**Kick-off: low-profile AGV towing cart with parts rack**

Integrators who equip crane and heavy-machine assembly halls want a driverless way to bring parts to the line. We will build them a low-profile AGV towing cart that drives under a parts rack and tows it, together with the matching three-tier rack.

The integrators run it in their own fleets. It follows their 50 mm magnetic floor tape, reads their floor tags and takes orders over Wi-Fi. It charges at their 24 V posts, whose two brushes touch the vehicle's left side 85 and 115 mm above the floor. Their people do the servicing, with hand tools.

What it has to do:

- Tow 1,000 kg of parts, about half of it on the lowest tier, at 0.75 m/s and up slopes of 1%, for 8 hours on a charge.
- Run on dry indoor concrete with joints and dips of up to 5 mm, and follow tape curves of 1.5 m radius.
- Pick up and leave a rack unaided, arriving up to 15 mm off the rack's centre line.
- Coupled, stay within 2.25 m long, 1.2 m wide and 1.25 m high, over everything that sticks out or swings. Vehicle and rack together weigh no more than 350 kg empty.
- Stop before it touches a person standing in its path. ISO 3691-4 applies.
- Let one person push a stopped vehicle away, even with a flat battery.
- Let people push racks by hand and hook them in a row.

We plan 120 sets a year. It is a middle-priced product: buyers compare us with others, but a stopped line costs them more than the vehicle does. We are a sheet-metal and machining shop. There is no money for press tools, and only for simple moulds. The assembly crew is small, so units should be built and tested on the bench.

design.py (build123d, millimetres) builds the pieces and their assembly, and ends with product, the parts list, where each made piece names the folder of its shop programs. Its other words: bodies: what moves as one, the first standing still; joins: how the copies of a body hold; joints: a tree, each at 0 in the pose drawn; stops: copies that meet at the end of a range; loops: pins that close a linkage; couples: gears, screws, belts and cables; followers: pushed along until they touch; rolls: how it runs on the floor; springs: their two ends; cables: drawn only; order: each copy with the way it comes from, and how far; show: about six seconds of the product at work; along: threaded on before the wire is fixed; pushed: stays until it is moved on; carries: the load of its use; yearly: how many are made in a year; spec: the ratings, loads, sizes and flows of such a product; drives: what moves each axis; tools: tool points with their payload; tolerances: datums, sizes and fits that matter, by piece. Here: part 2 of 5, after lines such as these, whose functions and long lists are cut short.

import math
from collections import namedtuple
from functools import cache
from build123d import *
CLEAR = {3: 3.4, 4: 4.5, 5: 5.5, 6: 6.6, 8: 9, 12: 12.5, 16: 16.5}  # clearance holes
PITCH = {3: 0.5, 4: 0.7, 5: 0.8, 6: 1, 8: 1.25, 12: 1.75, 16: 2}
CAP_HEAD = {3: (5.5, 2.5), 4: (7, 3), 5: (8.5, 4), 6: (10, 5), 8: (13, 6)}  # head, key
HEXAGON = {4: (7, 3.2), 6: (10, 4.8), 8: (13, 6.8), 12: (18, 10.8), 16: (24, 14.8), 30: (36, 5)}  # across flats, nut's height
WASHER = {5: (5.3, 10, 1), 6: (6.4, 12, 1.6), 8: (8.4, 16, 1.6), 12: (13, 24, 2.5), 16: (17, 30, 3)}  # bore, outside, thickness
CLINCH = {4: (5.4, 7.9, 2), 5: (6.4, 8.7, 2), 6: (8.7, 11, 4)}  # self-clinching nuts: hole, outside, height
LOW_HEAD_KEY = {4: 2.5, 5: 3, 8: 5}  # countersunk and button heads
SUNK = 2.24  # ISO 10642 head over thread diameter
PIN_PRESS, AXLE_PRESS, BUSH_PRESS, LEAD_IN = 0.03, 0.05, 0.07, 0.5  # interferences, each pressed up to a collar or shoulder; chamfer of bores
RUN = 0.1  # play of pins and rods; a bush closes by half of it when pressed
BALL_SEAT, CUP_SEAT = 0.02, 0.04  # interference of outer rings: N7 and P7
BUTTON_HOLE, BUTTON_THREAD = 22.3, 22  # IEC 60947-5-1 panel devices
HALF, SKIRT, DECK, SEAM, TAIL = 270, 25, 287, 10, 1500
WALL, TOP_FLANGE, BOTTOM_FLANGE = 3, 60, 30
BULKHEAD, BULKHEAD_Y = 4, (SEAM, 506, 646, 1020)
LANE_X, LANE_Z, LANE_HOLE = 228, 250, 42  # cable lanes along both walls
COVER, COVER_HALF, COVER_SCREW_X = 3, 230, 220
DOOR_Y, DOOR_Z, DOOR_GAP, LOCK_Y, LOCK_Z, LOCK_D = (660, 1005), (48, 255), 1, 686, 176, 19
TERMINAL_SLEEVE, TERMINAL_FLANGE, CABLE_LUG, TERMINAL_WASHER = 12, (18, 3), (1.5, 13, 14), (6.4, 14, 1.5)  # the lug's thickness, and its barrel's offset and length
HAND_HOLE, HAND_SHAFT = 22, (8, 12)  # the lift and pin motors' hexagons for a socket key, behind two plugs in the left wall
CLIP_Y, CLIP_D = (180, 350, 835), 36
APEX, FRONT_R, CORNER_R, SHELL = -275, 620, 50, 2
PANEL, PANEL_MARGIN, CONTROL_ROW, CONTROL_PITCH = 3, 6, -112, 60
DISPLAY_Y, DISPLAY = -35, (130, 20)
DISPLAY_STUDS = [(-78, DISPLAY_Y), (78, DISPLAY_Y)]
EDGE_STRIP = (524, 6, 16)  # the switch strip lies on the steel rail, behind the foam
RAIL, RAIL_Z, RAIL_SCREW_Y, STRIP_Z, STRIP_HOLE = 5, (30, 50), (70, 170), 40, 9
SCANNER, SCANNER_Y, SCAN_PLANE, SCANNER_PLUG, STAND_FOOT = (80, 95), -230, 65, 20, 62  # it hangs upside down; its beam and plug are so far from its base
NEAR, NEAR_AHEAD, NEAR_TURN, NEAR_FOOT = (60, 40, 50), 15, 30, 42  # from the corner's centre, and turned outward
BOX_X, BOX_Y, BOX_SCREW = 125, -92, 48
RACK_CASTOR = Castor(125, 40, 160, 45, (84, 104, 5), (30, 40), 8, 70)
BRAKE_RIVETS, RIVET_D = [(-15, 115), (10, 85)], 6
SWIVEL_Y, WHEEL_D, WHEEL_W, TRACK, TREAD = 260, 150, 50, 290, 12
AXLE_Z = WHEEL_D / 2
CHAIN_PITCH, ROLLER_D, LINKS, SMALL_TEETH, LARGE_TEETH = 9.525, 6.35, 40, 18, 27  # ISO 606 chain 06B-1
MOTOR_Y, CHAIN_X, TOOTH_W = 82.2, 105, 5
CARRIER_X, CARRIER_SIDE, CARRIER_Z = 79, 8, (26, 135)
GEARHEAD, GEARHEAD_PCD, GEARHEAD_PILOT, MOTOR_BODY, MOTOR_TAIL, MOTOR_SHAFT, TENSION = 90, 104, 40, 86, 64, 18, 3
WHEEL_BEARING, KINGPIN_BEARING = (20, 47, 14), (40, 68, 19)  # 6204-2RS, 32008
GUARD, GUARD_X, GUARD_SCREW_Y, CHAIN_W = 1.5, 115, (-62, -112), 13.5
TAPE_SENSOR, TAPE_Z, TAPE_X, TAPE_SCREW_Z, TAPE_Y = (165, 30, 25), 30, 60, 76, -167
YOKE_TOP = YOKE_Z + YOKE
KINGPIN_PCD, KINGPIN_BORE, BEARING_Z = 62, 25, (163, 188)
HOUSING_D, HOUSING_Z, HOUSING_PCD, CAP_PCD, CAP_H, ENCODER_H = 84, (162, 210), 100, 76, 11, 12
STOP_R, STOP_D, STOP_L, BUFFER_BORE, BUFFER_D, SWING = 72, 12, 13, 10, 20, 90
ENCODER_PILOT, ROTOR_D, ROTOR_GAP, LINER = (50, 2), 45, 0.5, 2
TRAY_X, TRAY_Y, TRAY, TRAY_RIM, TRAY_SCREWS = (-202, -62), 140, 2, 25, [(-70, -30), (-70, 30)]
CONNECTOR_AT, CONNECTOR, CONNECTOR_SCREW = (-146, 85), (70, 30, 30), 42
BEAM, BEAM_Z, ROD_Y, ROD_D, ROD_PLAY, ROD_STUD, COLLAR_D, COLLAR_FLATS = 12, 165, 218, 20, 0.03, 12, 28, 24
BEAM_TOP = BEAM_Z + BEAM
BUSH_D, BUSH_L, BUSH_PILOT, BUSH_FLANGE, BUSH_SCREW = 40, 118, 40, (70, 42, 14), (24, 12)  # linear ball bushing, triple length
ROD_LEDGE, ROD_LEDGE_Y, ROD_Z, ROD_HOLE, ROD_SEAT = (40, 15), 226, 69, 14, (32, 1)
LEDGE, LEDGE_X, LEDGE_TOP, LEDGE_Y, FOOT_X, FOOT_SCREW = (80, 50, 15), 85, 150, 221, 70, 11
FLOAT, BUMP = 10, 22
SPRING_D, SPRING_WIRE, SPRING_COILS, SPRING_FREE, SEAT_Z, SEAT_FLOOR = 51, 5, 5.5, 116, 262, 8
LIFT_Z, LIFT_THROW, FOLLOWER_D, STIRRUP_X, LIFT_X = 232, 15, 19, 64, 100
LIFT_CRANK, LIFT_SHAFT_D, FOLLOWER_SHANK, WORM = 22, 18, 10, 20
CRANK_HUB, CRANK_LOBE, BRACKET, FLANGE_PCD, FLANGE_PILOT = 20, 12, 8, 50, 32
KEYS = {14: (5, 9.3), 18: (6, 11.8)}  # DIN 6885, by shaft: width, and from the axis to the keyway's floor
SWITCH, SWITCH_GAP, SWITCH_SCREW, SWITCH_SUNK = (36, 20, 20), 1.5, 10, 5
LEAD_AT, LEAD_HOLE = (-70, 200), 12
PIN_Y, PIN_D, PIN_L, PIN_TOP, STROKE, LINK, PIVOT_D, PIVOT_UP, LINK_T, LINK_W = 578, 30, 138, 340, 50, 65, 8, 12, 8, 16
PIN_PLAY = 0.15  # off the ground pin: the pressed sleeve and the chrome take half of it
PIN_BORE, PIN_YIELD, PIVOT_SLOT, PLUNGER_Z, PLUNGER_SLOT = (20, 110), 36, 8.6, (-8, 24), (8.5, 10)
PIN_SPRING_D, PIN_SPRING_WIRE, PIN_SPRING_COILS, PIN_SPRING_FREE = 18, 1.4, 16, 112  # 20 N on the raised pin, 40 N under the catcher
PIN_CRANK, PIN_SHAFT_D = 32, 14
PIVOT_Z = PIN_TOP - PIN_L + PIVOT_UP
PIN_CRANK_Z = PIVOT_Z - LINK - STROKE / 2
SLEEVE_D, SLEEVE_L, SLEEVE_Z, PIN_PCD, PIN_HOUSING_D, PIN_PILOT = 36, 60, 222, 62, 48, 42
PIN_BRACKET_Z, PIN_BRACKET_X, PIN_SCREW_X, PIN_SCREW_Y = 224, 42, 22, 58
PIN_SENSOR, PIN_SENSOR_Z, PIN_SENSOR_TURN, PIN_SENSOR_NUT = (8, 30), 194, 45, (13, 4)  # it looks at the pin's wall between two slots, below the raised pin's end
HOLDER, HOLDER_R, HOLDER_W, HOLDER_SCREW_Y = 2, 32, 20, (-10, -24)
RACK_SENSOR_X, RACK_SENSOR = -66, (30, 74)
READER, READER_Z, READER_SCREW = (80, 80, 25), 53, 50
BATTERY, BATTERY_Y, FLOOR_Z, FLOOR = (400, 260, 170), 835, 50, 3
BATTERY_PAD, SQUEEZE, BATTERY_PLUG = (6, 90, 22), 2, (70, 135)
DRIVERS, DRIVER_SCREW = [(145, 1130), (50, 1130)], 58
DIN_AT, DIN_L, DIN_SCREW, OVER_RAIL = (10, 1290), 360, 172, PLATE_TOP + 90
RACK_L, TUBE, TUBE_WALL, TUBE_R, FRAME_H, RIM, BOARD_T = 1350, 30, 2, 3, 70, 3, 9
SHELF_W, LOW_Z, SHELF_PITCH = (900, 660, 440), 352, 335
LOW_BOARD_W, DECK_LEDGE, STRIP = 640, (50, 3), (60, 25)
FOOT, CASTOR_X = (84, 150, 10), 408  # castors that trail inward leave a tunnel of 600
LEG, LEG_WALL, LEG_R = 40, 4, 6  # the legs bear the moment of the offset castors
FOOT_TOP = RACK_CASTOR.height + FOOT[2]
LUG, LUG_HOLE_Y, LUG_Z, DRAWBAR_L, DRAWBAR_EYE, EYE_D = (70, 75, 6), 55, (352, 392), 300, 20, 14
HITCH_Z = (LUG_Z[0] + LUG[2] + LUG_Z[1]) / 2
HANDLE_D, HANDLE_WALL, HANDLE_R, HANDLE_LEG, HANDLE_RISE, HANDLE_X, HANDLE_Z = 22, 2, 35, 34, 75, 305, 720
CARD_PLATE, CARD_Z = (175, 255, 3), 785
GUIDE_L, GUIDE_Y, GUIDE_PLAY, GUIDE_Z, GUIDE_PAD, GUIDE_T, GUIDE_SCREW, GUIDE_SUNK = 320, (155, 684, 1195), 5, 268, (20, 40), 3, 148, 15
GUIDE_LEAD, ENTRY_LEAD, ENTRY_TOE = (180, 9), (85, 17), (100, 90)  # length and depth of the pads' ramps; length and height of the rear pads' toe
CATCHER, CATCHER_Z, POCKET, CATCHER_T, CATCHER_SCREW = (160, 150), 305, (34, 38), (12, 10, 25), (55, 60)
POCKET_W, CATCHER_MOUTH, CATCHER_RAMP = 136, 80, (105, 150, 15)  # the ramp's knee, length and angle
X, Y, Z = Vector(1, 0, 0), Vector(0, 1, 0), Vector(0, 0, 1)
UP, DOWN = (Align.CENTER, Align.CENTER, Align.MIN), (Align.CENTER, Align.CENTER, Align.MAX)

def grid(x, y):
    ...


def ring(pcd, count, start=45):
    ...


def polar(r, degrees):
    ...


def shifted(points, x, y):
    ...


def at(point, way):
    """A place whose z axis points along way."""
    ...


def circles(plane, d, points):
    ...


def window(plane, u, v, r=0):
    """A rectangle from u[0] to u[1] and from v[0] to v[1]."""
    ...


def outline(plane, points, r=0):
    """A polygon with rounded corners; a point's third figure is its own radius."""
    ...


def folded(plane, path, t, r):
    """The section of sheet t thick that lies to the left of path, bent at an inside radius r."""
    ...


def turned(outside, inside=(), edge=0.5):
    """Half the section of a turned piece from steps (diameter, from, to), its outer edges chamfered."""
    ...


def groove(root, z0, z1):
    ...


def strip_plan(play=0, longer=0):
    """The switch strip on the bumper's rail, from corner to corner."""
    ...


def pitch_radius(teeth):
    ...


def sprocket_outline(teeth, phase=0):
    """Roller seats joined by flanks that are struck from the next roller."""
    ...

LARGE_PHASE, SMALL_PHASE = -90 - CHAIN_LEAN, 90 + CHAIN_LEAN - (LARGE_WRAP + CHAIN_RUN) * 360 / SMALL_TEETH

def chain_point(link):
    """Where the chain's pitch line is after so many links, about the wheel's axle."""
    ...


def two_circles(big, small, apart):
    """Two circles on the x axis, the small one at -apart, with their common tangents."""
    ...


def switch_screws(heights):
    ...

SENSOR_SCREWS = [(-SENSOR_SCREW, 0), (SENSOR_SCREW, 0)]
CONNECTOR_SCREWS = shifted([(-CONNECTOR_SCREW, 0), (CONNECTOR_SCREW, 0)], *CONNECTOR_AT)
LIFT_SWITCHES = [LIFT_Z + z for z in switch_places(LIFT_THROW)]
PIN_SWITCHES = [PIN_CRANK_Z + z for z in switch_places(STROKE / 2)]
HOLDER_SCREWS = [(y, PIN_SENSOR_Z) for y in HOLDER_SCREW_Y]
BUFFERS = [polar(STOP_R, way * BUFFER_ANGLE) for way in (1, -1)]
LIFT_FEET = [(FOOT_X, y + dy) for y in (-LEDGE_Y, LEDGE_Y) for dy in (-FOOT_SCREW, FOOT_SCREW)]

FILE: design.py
@cache
def make_buffer_pin():
    """Pressed through the beam; it takes the stop pin's blow through a rubber sleeve."""
    with BuildPart() as pin:
        revolve(turned([(BUFFER_BORE - RUN, -BEAM - STOP_L, -BEAM), (STOP_D + PIN_PRESS, -BEAM, 0), (16, 0, 2)]), Axis.Z)
    return pin.part


KINGPIN_SPIGOT, KINGPIN_FLANGE, KINGPIN_SEAT = 6, 10, BEARING_Z[0] - YOKE_TOP
KINGPIN_NUT = BEARING_Z[1] + KINGPIN_BEARING[2] - YOKE_TOP
KINGPIN_THREAD, KINGPIN_END, KINGPIN_TIP = (KINGPIN_NUT + 1, KINGPIN_NUT + 11), 92, 35


def make_kingpin():
    """Hollow for the cables; M40 x 1.5 for a KM8 nut."""
    d = KINGPIN_BEARING[0]
    with BuildPart() as pin:
        revolve(turned([(d, -KINGPIN_SPIGOT, 0), (80, 0, KINGPIN_FLANGE), (48, KINGPIN_FLANGE, KINGPIN_SEAT), (d, KINGPIN_SEAT, KINGPIN_THREAD[1]), (KINGPIN_TIP, KINGPIN_THREAD[1], KINGPIN_END)],
                       [(KINGPIN_BORE, -KINGPIN_SPIGOT, KINGPIN_END)], 1), Axis.Z)
        revolve(groove(d - 2.4, KINGPIN_THREAD[0] - 3, KINGPIN_THREAD[0]), Axis.Z, mode=Mode.SUBTRACT)
        with Locations(*ring(KINGPIN_PCD, 4)):
            Hole(4)
    return pin.part


def make_kingpin_housing():
    _, d, w = KINGPIN_BEARING
    low, high, shoulder = HOUSING_Z[0] - BEAM_TOP, HOUSING_Z[1] - BEAM_TOP, (BEARING_Z[0] + w - BEAM_TOP, BEARING_Z[1] - BEAM_TOP)
    with BuildPart() as housing:
        revolve(turned([(HOUSING_D - 0.1, low, 0), (118, 0, 10), (HOUSING_D, 10, high)], [(d - CUP_SEAT, low, shoulder[0]), (d - 7, *shoulder), (d - CUP_SEAT, shoulder[1], high)]), Axis.Z)
        with Locations(*ring(HOUSING_PCD, 4)):
            Hole(CLEAR[8] / 2)
        top, points = Plane.XY.offset(high), ring(CAP_PCD, 3, 0)
        extrude(circles(top, 4, points), -9, mode=Mode.SUBTRACT)
        extrude(circles(top, 4 - PITCH[4], points), -11, mode=Mode.SUBTRACT)
    return housing.part


def make_dust_cap():
    """Its spigot sits in the housing's bore, and its own bore centres the encoder."""
    with BuildPart() as cap:
        revolve(turned([(KINGPIN_BEARING[1] - RUN, -2, 0), (HOUSING_D + 2, 0, CAP_H)], [(62, -2, CAP_H - 2.5), (ENCODER_PILOT[0], CAP_H - 2.5, CAP_H)]), Axis.Z)
        with Locations(*ring(CAP_PCD, 3, 0)):
            Hole(CLEAR[4] / 2)
    return cap.part


def make_kingpin_seal():
    with BuildPart() as felt:
        Cylinder(40, HOUSING_Z[0] - YOKE_TOP - KINGPIN_FLANGE + SQUEEZE, align=UP)  # the housing squeezes it by a third
        Hole(24)
    return felt.part


def make_cable_tray():
    """The three cables from the kingpin lie loose on it in a loop, so that 600 mm of each share the swivel's twist."""
    with BuildPart() as tray:
        extrude(folded(Plane.XZ, [(TRAY_X[0], TRAY_RIM), (TRAY_X[0], 0), (TRAY_X[1], 0)], TRAY, TRAY), TRAY_Y, both=True)
        for d, points in ((CLEAR[5], TRAY_SCREWS), (CLINCH[4][0], CONNECTOR_SCREWS)):
            extrude(circles(Plane.XY, d, points), TRAY, mode=Mode.SUBTRACT)
    return tray.part


# ---------------------------------------------------------------- suspension and lift

def make_swivel_beam():
    quarter = [(STIRRUP_X + 14, 62, 20), (BUSH_FLANGE[0] / 2, ROD_Y - 24, 60), (BUSH_FLANGE[0] / 2, ROD_Y + 24, 10)]
    half = [(x, -y, r) for x, y, r in quarter[::-1]] + quarter
    with BuildPart() as beam:
        extrude(outline(Plane.XY, half + [(-x, -y, r) for x, y, r in half]), BEAM)
        for d, points in ((BUSH_D, [(0, -ROD_Y), (0, ROD_Y)]), (HOUSING_D, [(0, 0)]), (STOP_D, BUFFERS)):
            with Locations(*[(x, y, BEAM) for x, y in points]):
                CounterSinkHole(d / 2, d / 2 + LEAD_IN, counter_sink_angle=90)
        for d, points in ((8, ring(HOUSING_PCD, 4)), (6, [p for y in (-ROD_Y, ROD_Y) for p in shifted(grid(*BUSH_SCREW), 0, y)]), (5, TRAY_SCREWS)):
            with Locations(*points):
                Hole(d / 2)
    return beam.part


def make_lift_stirrup():
    """With the crank down, its bar stands clear of the roller by the suspension's float."""
    bar, y = LIFT_Z - LIFT_THROW + FOLLOWER_D / 2 + FLOAT - BEAM_TOP, LIFT_THROW + FOLLOWER_D / 2 + 6
    with BuildPart() as stirrup:
        extrude(outline(Plane.YZ, [(y, 0), (y + 16, 0), (y + 16, bar + 18, 12), (-y - 16, bar + 18, 12), (-y - 16, 0), (-y, 0), (-y, bar, 5), (y, bar, 5)]), 8, dir=X)
    return stirrup.part


ROD_COLLAR, ROD_SHOULDER = BEAM_Z + BUSH_PILOT - BUSH_L - FLOAT - ROD_Z, BEAM_Z + BUSH_PILOT + BUMP - ROD_Z
ROD_GRIP, ROD_RELIEF = ROD_LEDGE[1] - ROD_SEAT[1], 3
ROD_ENDS = (-ROD_GRIP - 21, ROD_SHOULDER + 45)


@cache
def make_guide_rod():
    """Its collar is the lower stop and has flats for a spanner; M12 at both ends. With its chrome the shank is 20 g6."""
    with BuildPart() as rod:
        revolve(turned([(ROD_STUD, ROD_ENDS[0], 0), (COLLAR_D, 0, ROD_COLLAR), (ROD_D - ROD_PLAY, ROD_COLLAR, ROD_SHOULDER), (ROD_STUD, ROD_SHOULDER, ROD_ENDS[1])], edge=0.8), Axis.Z)
        for root, z in ((9.6, 1 - ROD_GRIP), (ROD_D - 0.6, ROD_COLLAR), (9.6, ROD_SHOULDER + SEAT_FLOOR - ROD_RELIEF - 1)):
            revolve(groove(root, z, z + ROD_RELIEF), Axis.Z, mode=Mode.SUBTRACT)
        Box(2 * COLLAR_D, COLLAR_FLATS, 4 * ROD_ENDS[1], mode=Mode.INTERSECT)
    return rod.part


@cache
def make_spring_seat():
    """A cup that centres the spring and is the upper stop; its nut starts with the spring still free, and draws it down."""
    low = ROD_SHOULDER + ROD_Z - SEAT_Z
    with BuildPart() as seat:
        revolve(turned([(BUSH_D, low, 0), (SPRING_D, 0, 5)], [(ROD_STUD + 0.25, low, low + SEAT_FLOOR), (31, low + SEAT_FLOOR, 5)], 0.3), Axis.Z)
    return seat.part


def coil_spring(outer, wire, length):
    with BuildPart() as spring:
        Cylinder(outer / 2, length, align=UP)
        Hole(outer / 2 - wire)
    return spring.part


@cache
def make_suspension_spring():
    return coil_spring(SPRING_D, SPRING_WIRE, SEAT_Z - BEAM_TOP)


def make_lift_bracket():
    """Bridges the drive unit from ledge to ledge."""
    end, leg, top, low = LEDGE_Y + 22, LEDGE_Y - 22, DECK - 4, BEAM_TOP + 5
    web = Plane.YZ.offset(LIFT_X)
    with BuildPart() as bracket:
        extrude(folded(Plane.XZ, [(FOOT_X - 14, LEDGE_TOP), (LIFT_X + BRACKET, LEDGE_TOP), (LIFT_X + BRACKET, top)], BRACKET, 12), end, both=True)
        extrude(window(Plane.YZ, (-leg, leg), (LEDGE_TOP - 20, low), 10), LIFT_X + BRACKET, mode=Mode.SUBTRACT)
        for way in (-1, 1):
            extrude(outline(web, [(way * 45, top), (way * 120, 236), (way * end, 215), (way * end, top)]), BRACKET, dir=X, mode=Mode.SUBTRACT)
        extrude(circles(Plane.XY.offset(LEDGE_TOP), CLEAR[6], LIFT_FEET), BRACKET, mode=Mode.SUBTRACT)
        for d, points in ((FLANGE_PILOT + 0.3, [(0, LIFT_Z)]), (3, switch_screws(LIFT_SWITCHES)), (LEAD_HOLE, [LEAD_AT])):
            extrude(circles(web, d, points), BRACKET, mode=Mode.SUBTRACT)
        with Locations(*[at((LIFT_X, y, LIFT_Z + z), -X) for y, z in ring(FLANGE_PCD, 4)]):
            CounterSinkHole(CLEAR[5] / 2, SUNK * 2.5, BRACKET + 1, 90)
    return bracket.part


def crank(throw, hole, shaft, thick):
    """Keyed to the motor's shaft, with a set screw on the key; its lobe passes the end switches."""
    key, keyway = KEYS[shaft]
    with BuildPart() as part:
        extrude(two_circles(CRANK_HUB, CRANK_LOBE, throw), thick, dir=Z)
        for d, mouth in ((shaft, at((0, 0, 0), -Z)), (hole, Pos(-throw, 0, thick))):
            with Locations(mouth):
                CounterSinkHole(d / 2, d / 2 + LEAD_IN, counter_sink_angle=90)
        extrude(window(Plane.XY, (0, keyway), (-key / 2, key / 2)), thick, mode=Mode.SUBTRACT)
        extrude(circles(Plane.YZ.offset(keyway), 5, [(0, thick / 2)]), CRANK_HUB, mode=Mode.SUBTRACT)
    return part.part


def make_lift_crank():
    return crank(LIFT_THROW, 8, LIFT_SHAFT_D, LIFT_CRANK)


# ---------------------------------------------------------------- tow pin

def make_pin_crank():
    return crank(STROKE / 2, PIVOT_D, PIN_SHAFT_D, PIN_CRANK)


def make_pin_link():
    with BuildPart() as link:
        with BuildSketch():
            SlotCenterToCenter(LINK, LINK_W)
        extrude(amount=LINK_T / 2, both=True)
        with Locations(*[at((x, 0, -LINK_T / 2), -Z) for x in (-LINK / 2, LINK / 2)]):
            CounterSinkHole(PIVOT_D / 2, PIVOT_D / 2 + LEAD_IN, counter_sink_angle=90)
    return link.part


PIVOT_GRIPS, PIN_SLOT = (PIN_D + 1, LINK_T + PIN_CRANK + 1), (LINK_T + 1, 44)
PIN_SPRING_Z = (PIVOT_Z + PLUNGER_Z[1], PIN_TOP - PIN_L + PIN_BORE[1])


def headed_pin(grip):
    with BuildPart() as pin:
        revolve(turned([(PIVOT_D - RUN, -grip - 3, 0), (12, 0, 2.5)], edge=0.4), Axis.Z)
        revolve(groove(6, -grip - 0.8, -grip), Axis.Z, mode=Mode.SUBTRACT)  # DIN 6799
    return pin.part


def make_pivot_pin():
    return headed_pin(PIVOT_GRIPS[0])


def make_crank_pin():
    return headed_pin(PIVOT_GRIPS[1])


def make_tow_pin():
    """Rides on a spring: the catcher's ramp presses it down, and it snaps up into the pocket. The pivot pin draws it down by the ends of its slots."""
    r, depth = PIN_BORE[0] / 2, PIN_BORE[1]
    with BuildPart() as pin:
        Cylinder((PIN_D - PIN_PLAY) / 2, PIN_L, align=UP)
        chamfer(pin.edges().sort_by(Axis.Z)[-1], 3)
        revolve(outline(Plane.XZ, [(0, 0), (r, 0), (r, depth - 0.6 * (r - PIN_SPRING_D / 2)), (0, depth + 0.3 * PIN_SPRING_D)]), Axis.Z, mode=Mode.SUBTRACT)
        with BuildSketch(Plane.XZ):
            SlotOverall(2 * PIN_SLOT[1], PIN_SLOT[0], rotation=90)
        extrude(amount=PIN_D, both=True, mode=Mode.SUBTRACT)
        with BuildSketch(Plane.YZ):
            with Locations((0, PIVOT_UP + PIN_YIELD / 2)):
                SlotOverall(PIN_YIELD + PIVOT_D - RUN, PIVOT_SLOT, rotation=90)
        extrude(amount=PIN_D, both=True, mode=Mode.SUBTRACT)
    return pin.part


def make_pin_plunger():
    """Forked over the link; it slides in the tow pin and carries its spring."""
    (low, top), (width, depth) = PLUNGER_Z, PLUNGER_SLOT
    with BuildPart() as plunger:
        revolve(turned([(PIN_BORE[0] - 2 * RUN, low, top), (PIN_SPRING_D - 2 * PIN_SPRING_WIRE - 0.7, top, top + 6)]), Axis.Z)
        extrude(window(Plane.XZ, (-width / 2, width / 2), (low - 2, depth), 1), PIN_D, both=True, mode=Mode.SUBTRACT)
        extrude(circles(Plane.YZ, PIVOT_D, [(0, 0)]), PIN_D, both=True, mode=Mode.SUBTRACT)
    return plunger.part


def make_pin_spring():
    return coil_spring(PIN_SPRING_D, PIN_SPRING_WIRE, PIN_SPRING_Z[1] - PIN_SPRING_Z[0])


def make_pin_sleeve():
    with BuildPart() as sleeve:
        revolve(turned([(SLEEVE_D + BUSH_PRESS, 0, SLEEVE_L)], [(PIN_D, 0, SLEEVE_L)]), Axis.Z)
    return sleeve.part


PIN_FLANGE_Z = PIN_BRACKET_Z + BRACKET


def make_pin_housing():
    low, top = SLEEVE_Z - PIN_FLANGE_Z, DECK + COVER - PIN_FLANGE_Z
    with BuildPart() as housing:
        revolve(turned([(PIN_PILOT, low, 0), (78, 0, 10), (PIN_HOUSING_D, 10, top)],
                       [(SLEEVE_D, low, low + SLEEVE_L), (PIN_D + 1, low + SLEEVE_L, top - 5.5), (38, top - 5.5, top)]), Axis.Z)
        with Locations(*ring(PIN_PCD, 4)):
            Hole(CLEAR[6] / 2)
    return housing.part


def make_pin_bracket():
    top, web, end = Plane.XY.offset(PIN_BRACKET_Z), Plane.YZ.offset(PIN_BRACKET_X), PIN_SCREW_Y + 9
    with BuildPart() as bracket:
        extrude(folded(Plane.XZ, [(0, PIN_BRACKET_Z), (PIN_BRACKET_X, PIN_BRACKET_Z), (PIN_BRACKET_X, READER_Z + 12)], BRACKET, 10), 42, both=True)
        extrude(window(top, (-44, PIN_SCREW_X + 9), (-end, end), 4), BRACKET)
        extrude(window(top, (RACK_SENSOR_X - 25, -30), (-25, 25), 8), BRACKET)
        for d, points in ((PIN_PILOT + 0.6, [(0, 0)]), (RACK_SENSOR[0] + 0.5, [(RACK_SENSOR_X, 0)]), (6, ring(PIN_PCD, 4)), (CLEAR[6], grid(PIN_SCREW_X, PIN_SCREW_Y))):
            extrude(circles(top, d, points), BRACKET, mode=Mode.SUBTRACT)
        for d, points in ((FLANGE_PILOT + 0.3, [(0, PIN_CRANK_Z)]), (3, switch_screws(PIN_SWITCHES)), (4, HOLDER_SCREWS)):
            extrude(circles(web, d, points), BRACKET, mode=Mode.SUBTRACT)
        with Locations(*[at((PIN_BRACKET_X, y, PIN_CRANK_Z + z), -X) for y, z in ring(FLANGE_PCD, 4)]):
            CounterSinkHole(CLEAR[5] / 2, SUNK * 2.5, BRACKET + 1, 90)
    return bracket.part


def make_pin_sensor_holder():
    """Screwed to the bracket's web; two nuts set the sensor's gap."""
    out, across = Vector(polar(1, PIN_SENSOR_TURN)), Vector(polar(1, PIN_SENSOR_TURN + 90))
    knee, end = (HOLDER_R - PIN_BRACKET_X * out.X) / out.Y, out * HOLDER_R + across * HOLDER_W / 2
    with BuildPart() as holder:
        extrude(folded(Plane.XY, [(PIN_BRACKET_X, HOLDER_SCREW_Y[1] - 7), (PIN_BRACKET_X, knee), (end.X, end.Y)], HOLDER, HOLDER), HOLDER_W / 2, both=True)
        extrude(circles(Plane.YZ.offset(PIN_BRACKET_X), CLEAR[4], [(y, 0) for y in HOLDER_SCREW_Y]), -HOLDER, mode=Mode.SUBTRACT)
        extrude(circles(Plane(out * HOLDER_R, z_dir=out), PIN_SENSOR[0] + 0.5, [(0, 0)]), -HOLDER, mode=Mode.SUBTRACT)
    return holder.part


# ---------------------------------------------------------------- rack

def tube(length, height=TUBE, mitred=False, wall=TUBE_WALL, r=TUBE_R, width=TUBE):
    """Box section along x; a mitred one has its long side toward -y."""
    with BuildPart() as part:
        with BuildSketch(Plane.YZ):
            RectangleRounded(width, height, r)
            RectangleRounded(width - 2 * wall, height - 2 * wall, r - wall, mode=Mode.SUBTRACT)
        extrude(amount=length / 2, both=True)
        if mitred:
            for way in (-1, 1):
                split(bisect_by=Plane((way * length / 2, -TUBE / 2, 0), z_dir=(-way, -1, 0)))
    return part.part


@cache
def make_side_rail():
    return tube(RACK_L, FRAME_H, True)


@cache
def make_lower_side_rail():
    return tube(RACK_L - 2 * LEG, FRAME_H)


@cache
def make_end_rail(shelf):
    """The upper frames are mitred; the lower one's rails butt on the legs."""
    return tube(SHELF_W[shelf], FRAME_H, True) if shelf else tube(SHELF_W[0] - 2 * LEG, FRAME_H)


@cache
def make_bearer(shelf):
    return tube(SHELF_W[shelf] - 2 * TUBE)


@cache
def make_post():
    return tube(SHELF_PITCH - FRAME_H)


@cache
def make_leg():
    """Runs up through the lower frame's corner, so that the rails take its moment over their whole depth."""
    return tube(LOW_Z + FRAME_H - FOOT_TOP, LEG, wall=LEG_WALL, r=LEG_R, width=LEG)


@cache
def make_low_rail():
    return tube(RACK_L - 2 * LEG)


def make_drawbar():
    """Stands folded up behind the rack, held by two friction washers; its eye takes the next rack's hitch pin."""
    with BuildPart() as bar:
        add(tube(DRAWBAR_L))
        x = DRAWBAR_L / 2 - DRAWBAR_EYE
        extrude(circles(Plane.XZ, CLEAR[12], [(-x, 0)]), TUBE, both=True, mode=Mode.SUBTRACT)
        extrude(circles(Plane.XY, EYE_D, [(x, 0)]), TUBE, both=True, mode=Mode.SUBTRACT)
    return bar.part


@cache
def make_foot_plate():
    with BuildPart() as plate:
        Box(*FOOT, align=UP)
        fillet(plate.edges().filter_by(Axis.Z), TUBE_R)
        with Locations(*grid(*RACK_CASTOR.holes)):
            Hole(4)
    return plate.part


@cache
def make_leg_gusset():
    with BuildPart() as plate:
        extrude(outline(Plane.XZ, [(0, 0), (40, 0), (40, 3), (3, 40), (0, 40)]), BULKHEAD / 2, both=True)
    return plate.part


@cache
def make_deck_ledge():
    with BuildPart() as strip:
        Box(DECK_LEDGE[0], RACK_L - 2 * LEG, DECK_LEDGE[1], align=UP)
    return strip.part


def make_deck(shelf):
    with BuildPart() as board:
        Box(SHELF_W[shelf] - 2 * TUBE - 4 if shelf else LOW_BOARD_W, RACK_L - 2 * TUBE - 4, BOARD_T, align=UP)
    return board.part


@cache
def make_deck_strip():
    with BuildPart() as strip:
        Box(SHELF_W[1] - 2 * TUBE - 10, *STRIP, align=UP)
    return strip.part


def posts(shelf):
    """Where the posts stand on that shelf's end rails."""
    return [way * (SHELF_W[shelf + 1] - TUBE) / 2 for way in (-1, 0, 1)] if shelf < 2 else []


def rim(length, inner, notches=()):
    """Rubber over a rail's top and inner face, which looks toward +y."""
    with BuildPart() as part:
        extrude(folded(Plane.YZ, [(2 - TUBE / 2, 0), (TUBE / 2, 0), (TUBE / 2, TUBE + BOARD_T + 1 - FRAME_H)], RIM, TUBE_R), inner / 2, both=True)
        extrude(window(Plane.XY, (-length / 2, length / 2), (2 - TUBE / 2, TUBE / 2 - TUBE_R - 0.5)), RIM)
        for x in notches:
            extrude(window(Plane.XY.offset(-TUBE_R - 2), (x - TUBE / 2 - 3, x + TUBE / 2 + 3), (-TUBE, TUBE)), 20, mode=Mode.SUBTRACT)
    return part.part


@cache
def make_side_rim():
    return rim(RACK_L - 4, RACK_L - 2 * LEG - 1)


@cache
def make_end_rim(shelf):
    length = SHELF_W[shelf] - 2 * TUBE - 2 * RIM - 1
    return rim(length, SHELF_W[shelf] - 2 * LEG - 1, posts(shelf))


def lug(width):
    with BuildPart() as plate:
        extrude(outline(Plane.XY, [(-width / 2, 0), (-width / 2, -LUG[1], 14), (width / 2, -LUG[1], 14), (width / 2, 0)]), LUG[2])
        with Locations((0, -LUG_HOLE_Y)):
            Hole(CLEAR[12] / 2)
    return plate.part


@cache
def make_hitch_lug():
    return lug(LUG[0])


@cache
def make_drawbar_lug():
    """Holds the drawbar level with the middle of the next rack's hitch."""
    return lug(2 * (HITCH_Z - LOW_Z))


def make_hitch_pin():
    with BuildPart() as pin:
        revolve(turned([(12, -52, 0), (18, 0, 4), (10, 4, 24)], edge=1), Axis.Z)
    return pin.part


def make_handle():
    """Runs back from the end rail, turns up, and crosses over."""
    rise, reach = Vector(0, *polar(1, HANDLE_RISE)), HANDLE_LEG + HANDLE_R * math.tan(math.radians(HANDLE_RISE / 2))
    knee = Y * reach
    top = knee + rise * (reach + HANDLE_R)
    with BuildPart() as handle:
        with BuildLine() as path:
            FilletPolyline(*[p - X * HANDLE_X for p in (Vector(), knee, top)], *[p + X * HANDLE_X for p in (top, knee, Vector())], radius=HANDLE_R)
        with BuildSketch(Plane((-HANDLE_X, 0, 0), z_dir=Y)):
            Circle(HANDLE_D / 2)
            Circle(HANDLE_D / 2 - HANDLE_WALL, mode=Mode.SUBTRACT)
        sweep(path=path.wire())
    return handle.part


@cache
def make_card_plate():
    with BuildPart() as plate:
        extrude(window(Plane.XZ, (-CARD_PLATE[0], -5), (0, CARD_PLATE[1]), 4), CARD_PLATE[2])
    return plate.part


@cache
def make_guide_cheek():
    """Hangs beside the vehicle's deck and keeps the rack in line with it."""
    with BuildPart() as cheek:
        extrude(folded(Plane.XZ, [(42, LOW_Z), (0, LOW_Z), (0, GUIDE_Z)], GUIDE_T, GUIDE_T), GUIDE_L / 2, both=True)
        extrude(circles(Plane.YZ, CLEAR[6], [(y, GUIDE_Z + GUIDE_PAD[1] / 2) for y in (-GUIDE_SCREW, GUIDE_SCREW)]), GUIDE_T, mode=Mode.SUBTRACT)
    return cheek.part


def ramped_pad(face, lead):
    """face: the pad's outline as the vehicle sees it; lead: the length and depth of the ramp at its rear."""
    end, (length, depth) = GUIDE_L / 2, lead
    with BuildPart() as pad:
        extrude(face, GUIDE_PAD[0], dir=-Z)
        extrude(outline(Plane.XZ, [(end, 0), (end + length, -depth), (end + length, 0)]), ENTRY_TOE[1], both=True, mode=Mode.SUBTRACT)
        with Locations((-GUIDE_SCREW, 0), (GUIDE_SCREW, 0)):
            CounterBoreHole(CLEAR[6] / 2, 6.5, GUIDE_SUNK)
    return pad.part


@cache
def make_guide_pad():
    """Its ramp is a quarter as steep as the nose's top, which it steers aside and doesn't ride over."""
    return ramped_pad(window(Plane.XY, (-GUIDE_L / 2, GUIDE_L / 2 + GUIDE_LEAD[0]), (-GUIDE_PAD[1] / 2, GUIDE_PAD[1] / 2)), GUIDE_LEAD)


def entry_outline():
    end, slim, high = GUIDE_L / 2, GUIDE_PAD[1] / 2, ENTRY_TOE[1] / 2
    half = [(-end, slim), (end - ENTRY_TOE[0] - high + slim, slim, 12), (end - ENTRY_TOE[0], high, 12), (end + ENTRY_LEAD[0], high)]
    return outline(Plane.XY, [(x, -y, *r) for x, y, *r in half] + half[::-1])


@cache
def make_entry_pad():
    """Its toe reaches down beside the nose's round corner, and its ramp gathers a vehicle that enters up to 22 off centre."""
    return ramped_pad(entry_outline(), ENTRY_LEAD)


def make_catcher_fork():
    """The V leads the pin to the pocket while it slides along the plate above."""
    w, l, r, mouth = CATCHER[0] / 2, CATCHER[1] / 2, POCKET[0] / 2, CATCHER_MOUTH / 2
    with BuildPart() as plate:
        extrude(outline(Plane.XY, [(-w, -l), (w, -l), (w, l), (mouth, l), (r, 0, 0), (-r, 0, 0), (-mouth, l), (-w, l)], 6), CATCHER_T[0])
        Hole(r)
        with Locations(*from_below(grid(*CATCHER_SCREW), 0)):
            CounterSinkHole(CLEAR[8] / 2, SUNK * 4, counter_sink_angle=90)
    return plate.part


def make_catcher_pocket():
    """Its tongue is bent up into a ramp that presses the raised pin down as the vehicle creeps in; the tip clears the pin by 16, and by 12 under a full load."""
    w, l, tongue, (knee, length, angle) = POCKET_W / 2, CATCHER[1] / 2, CATCHER_MOUTH / 2, CATCHER_RAMP
    with BuildPart() as plate:
        with BuildSketch():
            add(outline(Plane.XY, [(-w, -l), (w, -l), (w, l), (tongue, l), (tongue, l + 10, 0), (-tongue, l + 10, 0), (-tongue, l), (-w, l)], 6))
            with Locations((0, (POCKET[1] - POCKET[0]) / 2)):
                SlotOverall(POCKET[1], POCKET[0], rotation=90, mode=Mode.SUBTRACT)
        extrude(amount=CATCHER_T[1])
        extrude(folded(Plane.YZ, [(l, 0), (knee, 0), *shifted([polar(length, angle)], knee, 0)], CATCHER_T[1], 15), tongue, both=True)
        with Locations(*grid(*CATCHER_SCREW)):
            Hole(CLEAR[8] / 2)
    return plate.part


@cache
def make_catcher_pad():
    with BuildPart() as bar:
        Box(POCKET_W, 20, CATCHER_T[2], align=DOWN)
        with Locations((-CATCHER_SCREW[0], 0), (CATCHER_SCREW[0], 0)):
            Hole(4)
    return bar.part


# ---------------------------------------------------------------- standard parts

def socket(z, key):
    with BuildSketch(Plane.XY.offset(z)) as sketch:
        RegularPolygon(key / 2, 6, major_radius=False)
    return sketch.sketch


@cache
def make_cap_screw(d, length):
    head, key = CAP_HEAD[d]
    with BuildPart() as screw:
        revolve(turned([(d, -length, 0), (head, 0, d)], edge=0.05 * d), Axis.Z)
        extrude(socket(d, key), -0.55 * d, mode=Mode.SUBTRACT)
    return screw.part


@cache
def make_countersunk_screw(d, length):
    r = SUNK * d / 2
    with BuildPart() as screw:
        revolve(outline(Plane.XZ, [(0, -length), (d / 2, -length), (d / 2, d / 2 - r), (r, 0), (0, 0)]), Axis.Z)
        extrude(socket(0, LOW_HEAD_KEY[d]), -0.44 * d, mode=Mode.SUBTRACT)
    return screw.part


@cache
def make_button_screw(d, length):
    with BuildPart() as screw:
        revolve(outline(Plane.XZ, [(0, -length), (d / 2, -length), (d / 2, 0), (0.95 * d, 0), (0.9 * d, 0.22 * d), (0.4 * d, 0.55 * d), (0, 0.55 * d)]), Axis.Z)
        extrude(socket(0.55 * d, LOW_HEAD_KEY[d]), -0.33 * d, mode=Mode.SUBTRACT)
    return screw.part


@cache
def make_hex_bolt(d, length):
    with BuildPart() as bolt:
        extrude(socket(0, HEXAGON[d][0]), {8: 5.3, 12: 7.5}[d])
        Cylinder(d / 2, length, align=DOWN)
    return bolt.part


@cache
def make_set_screw(d, length):
    with BuildPart() as screw:
        revolve(turned([(d, -length, 0)], edge=0.12 * d), Axis.Z)
        extrude(socket(0, d / 2), -0.4 * d, mode=Mode.SUBTRACT)
    return screw.part


@cache
def make_nut(d, collar=0.0):
    """With a collar it has a nylon insert."""
    flats, height = HEXAGON[d]
    with BuildPart() as nut:
        extrude(socket(0, flats), height)
        if collar:
            Cylinder(0.47 * flats, height + collar, align=UP)
        Hole(d / 2)
    return nut.part


@cache
def make_dome_nut():
    with BuildPart() as nut:
        extrude(socket(0, HEXAGON[6][0]), HEXAGON[6][1])
        revolve(outline(Plane.XZ, [(0, 1), (4.75, 1), (4.75, 12, 4.6), (0, 12)]), Axis.Z)
        Cylinder(3, 7.2, align=UP, mode=Mode.SUBTRACT)
    return nut.part


@cache
def make_ring(bore, outside, height):
    """Washers, bearing rings, standoffs, studs and round nuts."""
    with BuildPart() as part:
        Cylinder(outside / 2, height, align=UP)
        if bore:
            Hole(bore / 2)
    return part.part


@cache
def make_dowel(d, length):
    with BuildPart() as dowel:
        revolve(turned([(d, 0, length)], edge=0.1 * d), Axis.Z)
    return dowel.part


@cache
def make_bearing_ring(bore, outside):
    with BuildPart() as part:
        revolve(turned([(outside, 0, WHEEL_BEARING[2])], [(bore, 0, WHEEL_BEARING[2])], 0.6), Axis.Z)
    return part.part


@cache
def make_e_clip():
    with BuildPart() as clip:
        Cylinder(6, 0.7, align=UP)
        Hole(3)
        extrude(outline(Plane.XY, [(0, -2.6), (7, -4), (7, 4), (0, 2.6)]), 0.7, mode=Mode.SUBTRACT)
    return clip.part


@cache
def make_taper_bearing(cup):
    """32008; the cone's large end and the cup's open side are at z = 0."""
    bore, outside, w = KINGPIN_BEARING[0] / 2, KINGPIN_BEARING[1] / 2, KINGPIN_BEARING[2]
    points = [(31.6, 4.5), (outside, 4.5), (outside, w, 1), (28, w)] if cup else [(bore, 0, 1), (26, 0), (26, 2), (31.4, 4.5), (28, w - 1), (24, w - 1), (24, w), (bore, w)]
    with BuildPart() as part:
        revolve(outline(Plane.XZ, points), Axis.Z)
    return part.part


def make_lock_nut():
    with BuildPart() as nut:
        revolve(outline(Plane.XZ, [(20, 0), (25, 0), (29, 2.3), (29, 9), (20, 9)]), Axis.Z)
        with PolarLocations(29, 4):
            Box(5, 6, 20, mode=Mode.SUBTRACT)
    return nut.part

@cache
def make_grommet(hole, wall):
    r = hole / 2
    with BuildPart() as grommet:
        revolve(outline(Plane.XZ, [(r - 2, -2), (r + 3, -2), (r + 3, 0), (r, 0), (r, wall), (r + 1, wall), (r - 0.5, wall + 2), (r - 2, wall + 2)]), Axis.Z)
    return grommet.part


@cache
def make_blanking_plug(hole, wall):
    with BuildPart() as plug:
        add(make_grommet(hole, wall))
        Cylinder(hole / 2, 2, align=DOWN)
    return plug.part


@cache
def make_kingpin_liner():
    with BuildPart() as liner:
        revolve(turned([(KINGPIN_BORE, -10, 0), (33, 0, LINER)], [(KINGPIN_BORE - 2 * LINER, -10, LINER)], 0.8), Axis.Z)
    return liner.part


@cache
def make_cable_clip():
    """Hangs from the wall's flange."""
    top = DECK - WALL - LANE_Z
    with BuildPart() as clip:
        extrude(circles(Plane.XZ, CLIP_D + 3, [(0, 0)]), 5, both=True)
        extrude(window(Plane.XZ, (-3, 3), (0, top)), 5, both=True)
        extrude(circles(Plane.XZ, CLIP_D, [(0, 0)]), 5, both=True, mode=Mode.SUBTRACT)
        extrude(window(Plane.XY.offset(top), (-14, 14), (-14, 14), 3), -2)
    return clip.part


@cache
def make_cable_lug():
    """A ring with its barrel bent up."""
    t, offset, length = CABLE_LUG
    with BuildPart() as lug:
        extrude(two_circles(6.5, 4, offset), t, dir=Z)
        Hole(WASHER[6][0] / 2)
        extrude(circles(Plane.XY, 7, [(-offset, 0)]), length)
    return lug.part


@cache
def make_clinch_nut(d):
    shank, outside, height = CLINCH[d]
    with BuildPart() as nut:
        Cylinder(outside / 2, height, align=UP)
        Cylinder(shank / 2, 0.9, align=DOWN)
        Hole(d / 2)
    return nut.part


# ---------------------------------------------------------------- bought units

def tapped(points, d, z0, z1):
    return [{"male": False, "d": d, "pitch": PITCH[d], "from": [x, y, z0], "to": [x, y, z1]} for x, y in points]


PLUG, MOTOR_PLUG_Z = 8, 98  # how far a keyed socket stands out of its unit, and the height of the drive motors'


@cache
def make_guide_bush():
    """Its flange is screwed under the beam, at z = 0."""
    across, flats, thick = BUSH_FLANGE
    with BuildPart() as bush:
        Cylinder(across / 2, thick, align=DOWN)
        Box(across, flats, thick, align=DOWN, mode=Mode.INTERSECT)
        revolve(turned([(BUSH_D - ROD_PLAY, BUSH_PILOT - BUSH_L, BUSH_PILOT)]), Axis.Z)
        Hole(ROD_D / 2)
        with Locations(*grid(*BUSH_SCREW)):
            Hole(CLEAR[6] / 2)
    return bush.part


@cache
def make_drive_motor():
    """Gearhead, motor, and brake with encoder, behind the flange at z = 0."""
    with BuildPart() as motor:
        for size, r, z0, z1 in ((GEARHEAD, 8, 0, -62), (MOTOR_BODY, 14, -62, -140)):
            extrude(window(Plane.XY.offset(z0), (-size / 2, size / 2), (-size / 2, size / 2), r), z1 - z0)
        revolve(turned([(MOTOR_TAIL - 6, -185, -168), (MOTOR_TAIL, -168, -140), (GEARHEAD_PILOT, -140, 4)], edge=1), Axis.Z)
        with Locations((0, 0, -20)):
            Cylinder(MOTOR_SHAFT / 2 + 0.03, 30, align=UP, mode=Mode.SUBTRACT)
        extrude(circles(Plane.XY, 8, ring(GEARHEAD_PCD, 4)), -16, mode=Mode.SUBTRACT)
        extrude(circles(Plane.XZ, 18, [(MOTOR_PLUG_Z - AXLE_Z, -CARRIER_X)]), MOTOR_BODY / 2 + PLUG)
    return motor.part


@cache
def make_motor_shaft(d, length):
    """With its parallel key, toward +x."""
    key = KEYS[d][0]
    with BuildPart() as shaft:
        revolve(turned([(d, -20, length)]), Axis.Z)
        extrude(window(Plane.XY.offset(length - 1), (0, d / 2 + 0.4 * key), (-key / 2, key / 2)), -20)
    return shaft.part


SPROCKET_HUB, SET_SCREW_AT = 13.5, -7.5


@cache
def make_motor_sprocket():
    with BuildPart() as sprocket:
        extrude(sprocket_outline(SMALL_TEETH, SMALL_PHASE - 90), TOOTH_W, dir=Z)
        Cylinder(19, SPROCKET_HUB, align=DOWN)
        Hole(MOTOR_SHAFT / 2)
        extrude(window(Plane.XY, (0, MOTOR_SHAFT / 2 + 2.8), (-3, 3)), SPROCKET_HUB, both=True, mode=Mode.SUBTRACT)
        extrude(circles(Plane.YZ, 5, [(0, SET_SCREW_AT)]), 20, mode=Mode.SUBTRACT)
    return sprocket.part


@cache
def make_chain():
    pins = [chain_point(k) for k in range(LINKS)]
    large, small = pitch_radius(LARGE_TEETH), pitch_radius(SMALL_TEETH)
    with BuildPart() as chain:
        extrude(two_circles(large + 3.8, small + 3.8, MOTOR_Y), 4.3, both=True)
        extrude(two_circles(large - 3.8, small - 3.8, MOTOR_Y), 4.3, both=True, mode=Mode.SUBTRACT)
        Box(400, 200, 5.7, mode=Mode.SUBTRACT)
        extrude(circles(Plane.XY, ROLLER_D, pins), 3, both=True)
        with BuildSketch(Plane.XY.offset(4.3)):
            for a, b in zip(pins[::2], pins[1::2]):
                SlotCenterPoint((a + b) / 2, b, 8.2)
        mirror(extrude(amount=1.5, dir=Z), Plane.XY)
        extrude(circles(Plane.XY, 3.3, pins), CHAIN_W / 2, both=True)
    return chain.part


def gear_flange(shaft):
    """The face of the pin and lift gearmotors, at z = 0."""
    with BuildPart() as flange:
        revolve(turned([(62, -24, 0), (FLANGE_PILOT, 0, 2)]), Axis.Z)
        with Locations((0, 0, -20)):
            Cylinder(shaft / 2 + 0.03, 30, align=UP, mode=Mode.SUBTRACT)
        extrude(circles(Plane.XY, 5, ring(FLANGE_PCD, 4)), -12, mode=Mode.SUBTRACT)
    return flange.part


def make_pin_motor():
    with BuildPart() as motor:
        add(gear_flange(PIN_SHAFT_D))
        revolve(turned([(54, -140, -112), (58, -112, -56), (62, -56, -23)], edge=1), Axis.Z)
        extrude(circles(Plane.YZ, 14, [(0, -126)]), -27 - PLUG)
        extrude(socket(-140, HAND_SHAFT[0]), -HAND_SHAFT[1])  # the rotor's end, drawn with the case
    return motor.part


def make_lift_motor():
    with BuildPart() as motor:
        add(gear_flange(LIFT_SHAFT_D))
        extrude(window(Plane.XY.offset(-22), (-38, 38), (-50, 38), 12), -38)
        with Locations(at((38, -WORM, -36), X)):
            Cylinder(29, 125, align=UP)
            Cylinder(7, 125 + PLUG, align=UP)
        extrude(Pos(0, -WORM) * socket(-60, HAND_SHAFT[0]), -HAND_SHAFT[1])  # turns the worm, drawn with the case
    return motor.part


def make_cam_follower_stud():
    with BuildPart() as stud:
        revolve(turned([(8, -20, 0), (15, 0, 0.6), (9, 0.6, 11.6), (15, 11.6, 12.2)], edge=0.2), Axis.Z)
        extrude(socket(12.2, 4), -4, mode=Mode.SUBTRACT)
    return stud.part


@cache
def make_end_switch():
    with BuildPart() as switch:
        Box(*SWITCH, align=UP)
        fillet(switch.edges().filter_by(Axis.Z), 2)
        with Locations((-SWITCH_SCREW, 0, SWITCH[2]), (SWITCH_SCREW, 0, SWITCH[2])):
            CounterBoreHole(CLEAR[3] / 2, 3.1, SWITCH_SUNK)
    return switch.part


def make_pin_sensor():
    """Its face is at z = 0."""
    with BuildPart() as sensor:
        revolve(turned([(PIN_SENSOR[0], 0, PIN_SENSOR[1])]), Axis.Z)
    return sensor.part


@cache
def make_pin_sensor_nut():
    flats, height = PIN_SENSOR_NUT
    with BuildPart() as nut:
        extrude(socket(0, flats), height)
        Hole(PIN_SENSOR[0] / 2)
    return nut.part


def make_rack_sensor():
    d, length = RACK_SENSOR
    with BuildPart() as sensor:
        revolve(turned([(12, -length - PLUG, -length), (d, -length, 0)]), Axis.Z)
    return sensor.part


def make_encoder_stator():
    pilot, deep = ENCODER_PILOT
    with BuildPart() as stator:
        revolve(turned([(pilot - 0.05, -deep, 0), (HOUSING_D + 2, 0, ENCODER_H)], [(ROTOR_D + 2 * ROTOR_GAP, -deep, ENCODER_H)], 0.3), Axis.Z)
        with Locations(*ring(CAP_PCD, 3, 0)):
            Hole(CLEAR[4] / 2)
        extrude(circles(Plane.YZ.offset(-HOUSING_D / 2), 8, [(0, ENCODER_H / 2)]), -1 - PLUG)
    return stator.part


ENCODER_Z, ROTOR_SCREW_Z = HOUSING_Z[1] + CAP_H, ENCODER_H + 3.5


def make_encoder_rotor():
    ends = (-ENCODER_PILOT[1], ENCODER_H + 7)
    with BuildPart() as rotor:
        revolve(turned([(ROTOR_D, *ends)], [(KINGPIN_TIP + 0.05, *ends)]), Axis.Z)
        extrude(circles(Plane.XZ, 4, [(0, ROTOR_SCREW_Z)]), ROTOR_D, mode=Mode.SUBTRACT)
    return rotor.part


def make_unit_plug():
    """The harness's half of the connector; with it pulled, the drive unit lifts out."""
    with BuildPart() as hood:
        Box(CONNECTOR[0] - 4, CONNECTOR[1], CONNECTOR[2] - 4, align=(Align.CENTER, Align.MIN, Align.CENTER))
        fillet(hood.edges().filter_by(Axis.Y), 4)
    return hood.part


def make_tape_sensor():
    with BuildPart() as sensor:
        Box(*TAPE_SENSOR, align=DOWN)
        fillet(sensor.edges().filter_by(Axis.X), 2)
        extrude(circles(Plane.XY, 4, [(-TAPE_X, 0), (TAPE_X, 0)]), -10, mode=Mode.SUBTRACT)
        extrude(circles(Plane.XY, 12, [(35, -6)]), PLUG)
    return sensor.part


def make_scanner():
    half, height = SCANNER[0] / 2, SCANNER[1]
    with BuildPart() as scanner:
        extrude(window(Plane.XY, (-half, half), (-half, half), 10), 45)
        revolve(outline(Plane.XZ, [(0, 45), (half - 8, 45), (half - 2, height - 10), (half - 2, height, 3), (0, height)]), Axis.Z)
        extrude(circles(Plane.XY, 4, SENSOR_SCREWS), 10, mode=Mode.SUBTRACT)
        extrude(circles(Plane.XZ, 14, [(0, SCANNER_PLUG)]), -half - PLUG)
    return scanner.part


@cache
def make_near_sensor():
    with BuildPart() as sensor:
        Box(*NEAR, align=UP)
        fillet(sensor.edges().filter_by(Axis.Z), 4)
        extrude(circles(Plane.XY, 4, SENSOR_SCREWS), 10, mode=Mode.SUBTRACT)
        extrude(circles(Plane.XZ, 12, [(0, NEAR[2] / 2)]), -NEAR[1] / 2 - PLUG)
    return sensor.part


@cache
def make_flanged_box(width, depth, height, screw):
    """A unit in a case with two ears, 4 thick."""
    with BuildPart() as case:
        Box(width, depth, height, align=UP)
        fillet(case.edges().filter_by(Axis.Z), 5)
        extrude(window(Plane.XY, (-screw - 7, screw + 7), (-12, 12), 4), 4)
        with Locations((-screw, 0), (screw, 0)):
            Hole(CLEAR[4] / 2)
    return case.part


BOX_PORTS, BOX_H = [(x, y) for y in (-15, 15) for x in (-27, -9, 9, 27)], 40


def make_junction_box():
    """Its keyed sockets look up at the hatch."""
    with BuildPart() as case:
        add(make_flanged_box(80, 60, BOX_H, BOX_SCREW))
        extrude(circles(Plane.XY.offset(BOX_H), 13, BOX_PORTS), PLUG)
    return case.part


DRIVER_PLUG = 40


@cache
def make_motor_driver():
    with BuildPart() as driver:
        Box(80, 2 * DRIVER_SCREW + 14, 4, align=UP)
        Box(80, 2 * DRIVER_SCREW - 14, 38, align=UP)
        with Locations((0, 0, 38)):
            with GridLocations(8, 0, 9, 1):
                Box(4, 56, 10, align=DOWN, mode=Mode.SUBTRACT)
        extrude(circles(Plane.XY, 18, [(0, -DRIVER_PLUG)]), 38 + PLUG)
        with Locations((0, -DRIVER_SCREW), (0, DRIVER_SCREW)):
            Hole(CLEAR[4] / 2)
    return driver.part


def make_din_rail():
    with BuildPart() as rail:
        extrude(folded(Plane.YZ, [(-17.5, 6.5), (-13.5, 6.5), (-13.5, 0), (13.5, 0), (13.5, 6.5), (17.5, 6.5)], 1, 0.5), DIN_L / 2, both=True)
        with Locations((-DIN_SCREW, 0), (DIN_SCREW, 0)):
            Hole(CLEAR[4] / 2)
    return rail.part


@cache
def make_rail_unit(width, depth, height):
    """Switchgear that clips on the 35 mm rail."""
    d, step = depth / 2, 0.7 * height
    with BuildPart() as unit:
        extrude(outline(Plane.YZ, [(-d, 4), (d, 4), (d, step), (0.6 * d, step), (0.6 * d, height), (-0.6 * d, height), (-0.6 * d, step), (-d, step)]), width / 2, both=True)
        extrude(window(Plane.YZ, (-17.5, 17.5), (6.5, 7.5)), width, both=True, mode=Mode.SUBTRACT)
        extrude(window(Plane.YZ, (-15, 15), (0, 7.5)), width, both=True, mode=Mode.SUBTRACT)
    return unit.part


def make_battery():
    """Its handle and two-pole plug face the door."""
    end, (y, z) = -BATTERY[0] / 2, BATTERY_PLUG
    with BuildPart() as pack:
        Box(*BATTERY, align=UP)
        fillet(pack.edges(), 6)
        extrude(window(Plane.YZ.offset(end), (y - 25, y + 25), (z - 20, z + 20), 3), -26)
        extrude(folded(Plane.XY.offset(z - 35), [(end, -55), (end - 26, -55), (end - 26, 55), (end, 55)], 6, 6), 7, both=True)
    return pack.part


@cache
def make_panel_device(head):
    """A 22 mm device; head is its outline above the panel, (radius, height, rounding)."""
    with BuildPart() as device:
        revolve(outline(Plane.XZ, [(0, -46), (10, -46), (10, -14), (BUTTON_THREAD / 2, -14), (BUTTON_THREAD / 2, 0), *head]), Axis.Z)
    return device.part


LAMP_HEAD = ((19, 0), (19, 4), (17, 4), (17, 12, 7), (0, 12))
BUTTON_HEAD = ((14.5, 0), (14.5, 5, 1.5), (11, 5), (11, 6), (0, 6))
STOP_HEAD = ((14.5, 0), (14.5, 6), (9, 6), (9, 12), (16, 12), (16, 22, 6), (0, 22))
SOCKET_HEAD = ((15, 0), (15, 3), (12, 3), (12, 12, 1), (0, 12))
AERIAL_STUD = 12


def make_aerial():
    with BuildPart() as aerial:
        revolve(outline(Plane.XZ, [(0, -AERIAL_STUD), (BUTTON_THREAD / 2, -AERIAL_STUD), (BUTTON_THREAD / 2, 0), (22, 0), (22, 24, 14), (0, 24)]), Axis.Z)
    return aerial.part


@cache
def make_selector():
    with BuildPart() as selector:
        add(make_panel_device(BUTTON_HEAD))
        extrude(outline(Plane.YZ, [(-12, 6), (12, 6), (9, 22, 3), (-9, 22, 3)]), 4, both=True)
    return selector.part


def make_isolator():
    with BuildPart() as isolator:
        Box(56, 56, 45, align=DOWN)
        fillet(isolator.edges().filter_by(Axis.Z), 8)
        Cylinder(BUTTON_THREAD / 2, 12, align=UP)
        Box(6, 20, 30, align=UP)
    return isolator.part


def make_display():
    with BuildPart() as display:
        extrude(window(Plane.XY, (-DISPLAY[0] / 2, DISPLAY[0] / 2), (-DISPLAY[1] / 2, DISPLAY[1] / 2), 4), PANEL + 1)
        extrude(window(Plane.XY, (-86, 86), (-14, 14), 4), -3)
        Box(DISPLAY[0], 28, 18, align=DOWN)
        with Locations(*shifted(DISPLAY_STUDS, 0, -DISPLAY_Y)):
            Hole(CLEAR[4] / 2)
    return display.part


def make_switch_strip():
    """Its lead leaves by a moulded sleeve through rail and shell."""
    with BuildPart() as strip:
        extrude(strip_plan(), EDGE_STRIP[2] / 2, both=True)
        extrude(circles(Plane.XZ.offset(RAIL + 1 - APEX), STRIP_HOLE - 1, [(0, 0)]), -RAIL - SHELL - 2)
    return strip.part


LOCK_L = 16  # the cam passes 1 behind the keeper


def make_cam_lock():
    with BuildPart() as lock:
        revolve(turned([(LOCK_D, -LOCK_L, 0), (23, 0, 3)]), Axis.Z)
        Box(8, 8, LOCK_L + WALL - 0.5, align=DOWN)
        with Locations((0, 0, 3)):
            Box(2, 9, 6, mode=Mode.SUBTRACT)
        extrude(circles(Plane.XY.offset(-LOCK_L - WALL), 5, [(0, 0)]), 10, mode=Mode.SUBTRACT)
    return lock.part


def fork_top(c):
    return c.height - c.plate[2] - c.race / 4


@cache
def make_castor_plate(c):
    """With its swivel race, or with the legs of a fixed fork."""
    with BuildPart() as plate:
        with Locations((0, 0, c.height)):
            Box(*c.plate, align=DOWN)
        fillet(plate.edges().filter_by(Axis.Z), 8)
        extrude(circles(Plane.XY.offset(c.height), CLEAR[c.bolt], grid(*c.holes)), -c.plate[2], mode=Mode.SUBTRACT)
        if c.race:
            revolve(turned([(c.race, fork_top(c) + 8, c.height - c.plate[2])], edge=1), Axis.Z)
        else:
            r, top = c.wheel / 2, c.height - c.plate[2]
            for way in (-1, 1):
                extrude(outline(Plane.YZ.offset(way * (c.width / 2 + 0.5)), [(-50, top), (-14, r - 16, 12), (14, r - 16, 12), (50, top)]), 4, dir=X * way)
            extrude(circles(Plane.YZ, 12, [(0, r)]), c.width / 2 + 10, both=True)
    return plate.part


@cache
def make_castor_fork(c):
    """Trails toward +x; the rack's has the flap of its brake."""
    r, top, half = c.wheel / 2, fork_top(c), c.width / 2 + 2
    heel = [(-58, r + 6, 5), (8, r + 2, 10)] if c == RACK_CASTOR else []
    with BuildPart() as fork:
        extrude(outline(Plane.XZ, [(10 - c.race / 2, top), *heel, (c.trail - 8, r - 14, 8), (c.trail + 16, r - 8, 8), (c.trail + 12, r + 12, 8), (c.race / 2 - 4, r + 36), (c.race / 2 - 10, top)]), half + 4, both=True)
        Box(300, 2 * half, top - 4, align=UP, mode=Mode.SUBTRACT)
        revolve(turned([(c.race, top - 4, top + 8)], edge=1), Axis.Z)
        extrude(circles(Plane.XZ, 12, [(c.trail, r)]), half + 4, both=True, mode=Mode.SUBTRACT)
        if heel:
            extrude(circles(Plane.XZ, RIVET_D, BRAKE_RIVETS), half + 4, both=True, mode=Mode.SUBTRACT)
    return fork.part


@cache
def make_brake_rivet():
    with BuildPart() as rivet:
        revolve(outline(Plane.XZ, [(0, -4), (RIVET_D / 2, -4), (RIVET_D / 2, 0), (RIVET_D, 0), (RIVET_D, 3, 2.8), (0, 3)]), Axis.Z)
    return rivet.part


@cache
def make_castor_axle(c):
    """The bolt with the two thread guards beside the wheel."""
    half = c.width / 2
    with BuildPart() as axle:
        revolve(turned([(18, -half - 11, -half - 6), (12, -half - 6, -half - 2), (0.32 * c.wheel, -half - 2, -half - 0.2), (12, -half - 0.2, half + 0.2),
                        (0.32 * c.wheel, half + 0.2, half + 2), (12, half + 2, half + 6), (18, half + 6, half + 11)], edge=0.01), Axis.Z)
    return axle.part


@cache
def make_castor_wheel(c, inner=0.0, outer=1.0):
    """The wheel between two fractions of its diameter: core, tyre or both."""
    r0, r1, half, edge = max(6.05, inner * c.wheel / 2), outer * c.wheel / 2, c.width / 2, 7 * (outer == 1)
    with BuildPart() as wheel:
        revolve(outline(Plane.XZ, [(r0, -half), (r1, -half, edge), (r1, half, edge), (r0, half)]), Axis.Z)
    return wheel.part


# ---------------------------------------------------------------- places

UNIT, PIN_UNIT = Pos(0, SWIVEL_Y, 0), Pos(0, PIN_Y, 0)
BOTH = [Location(), Rot(0, 0, 180)]
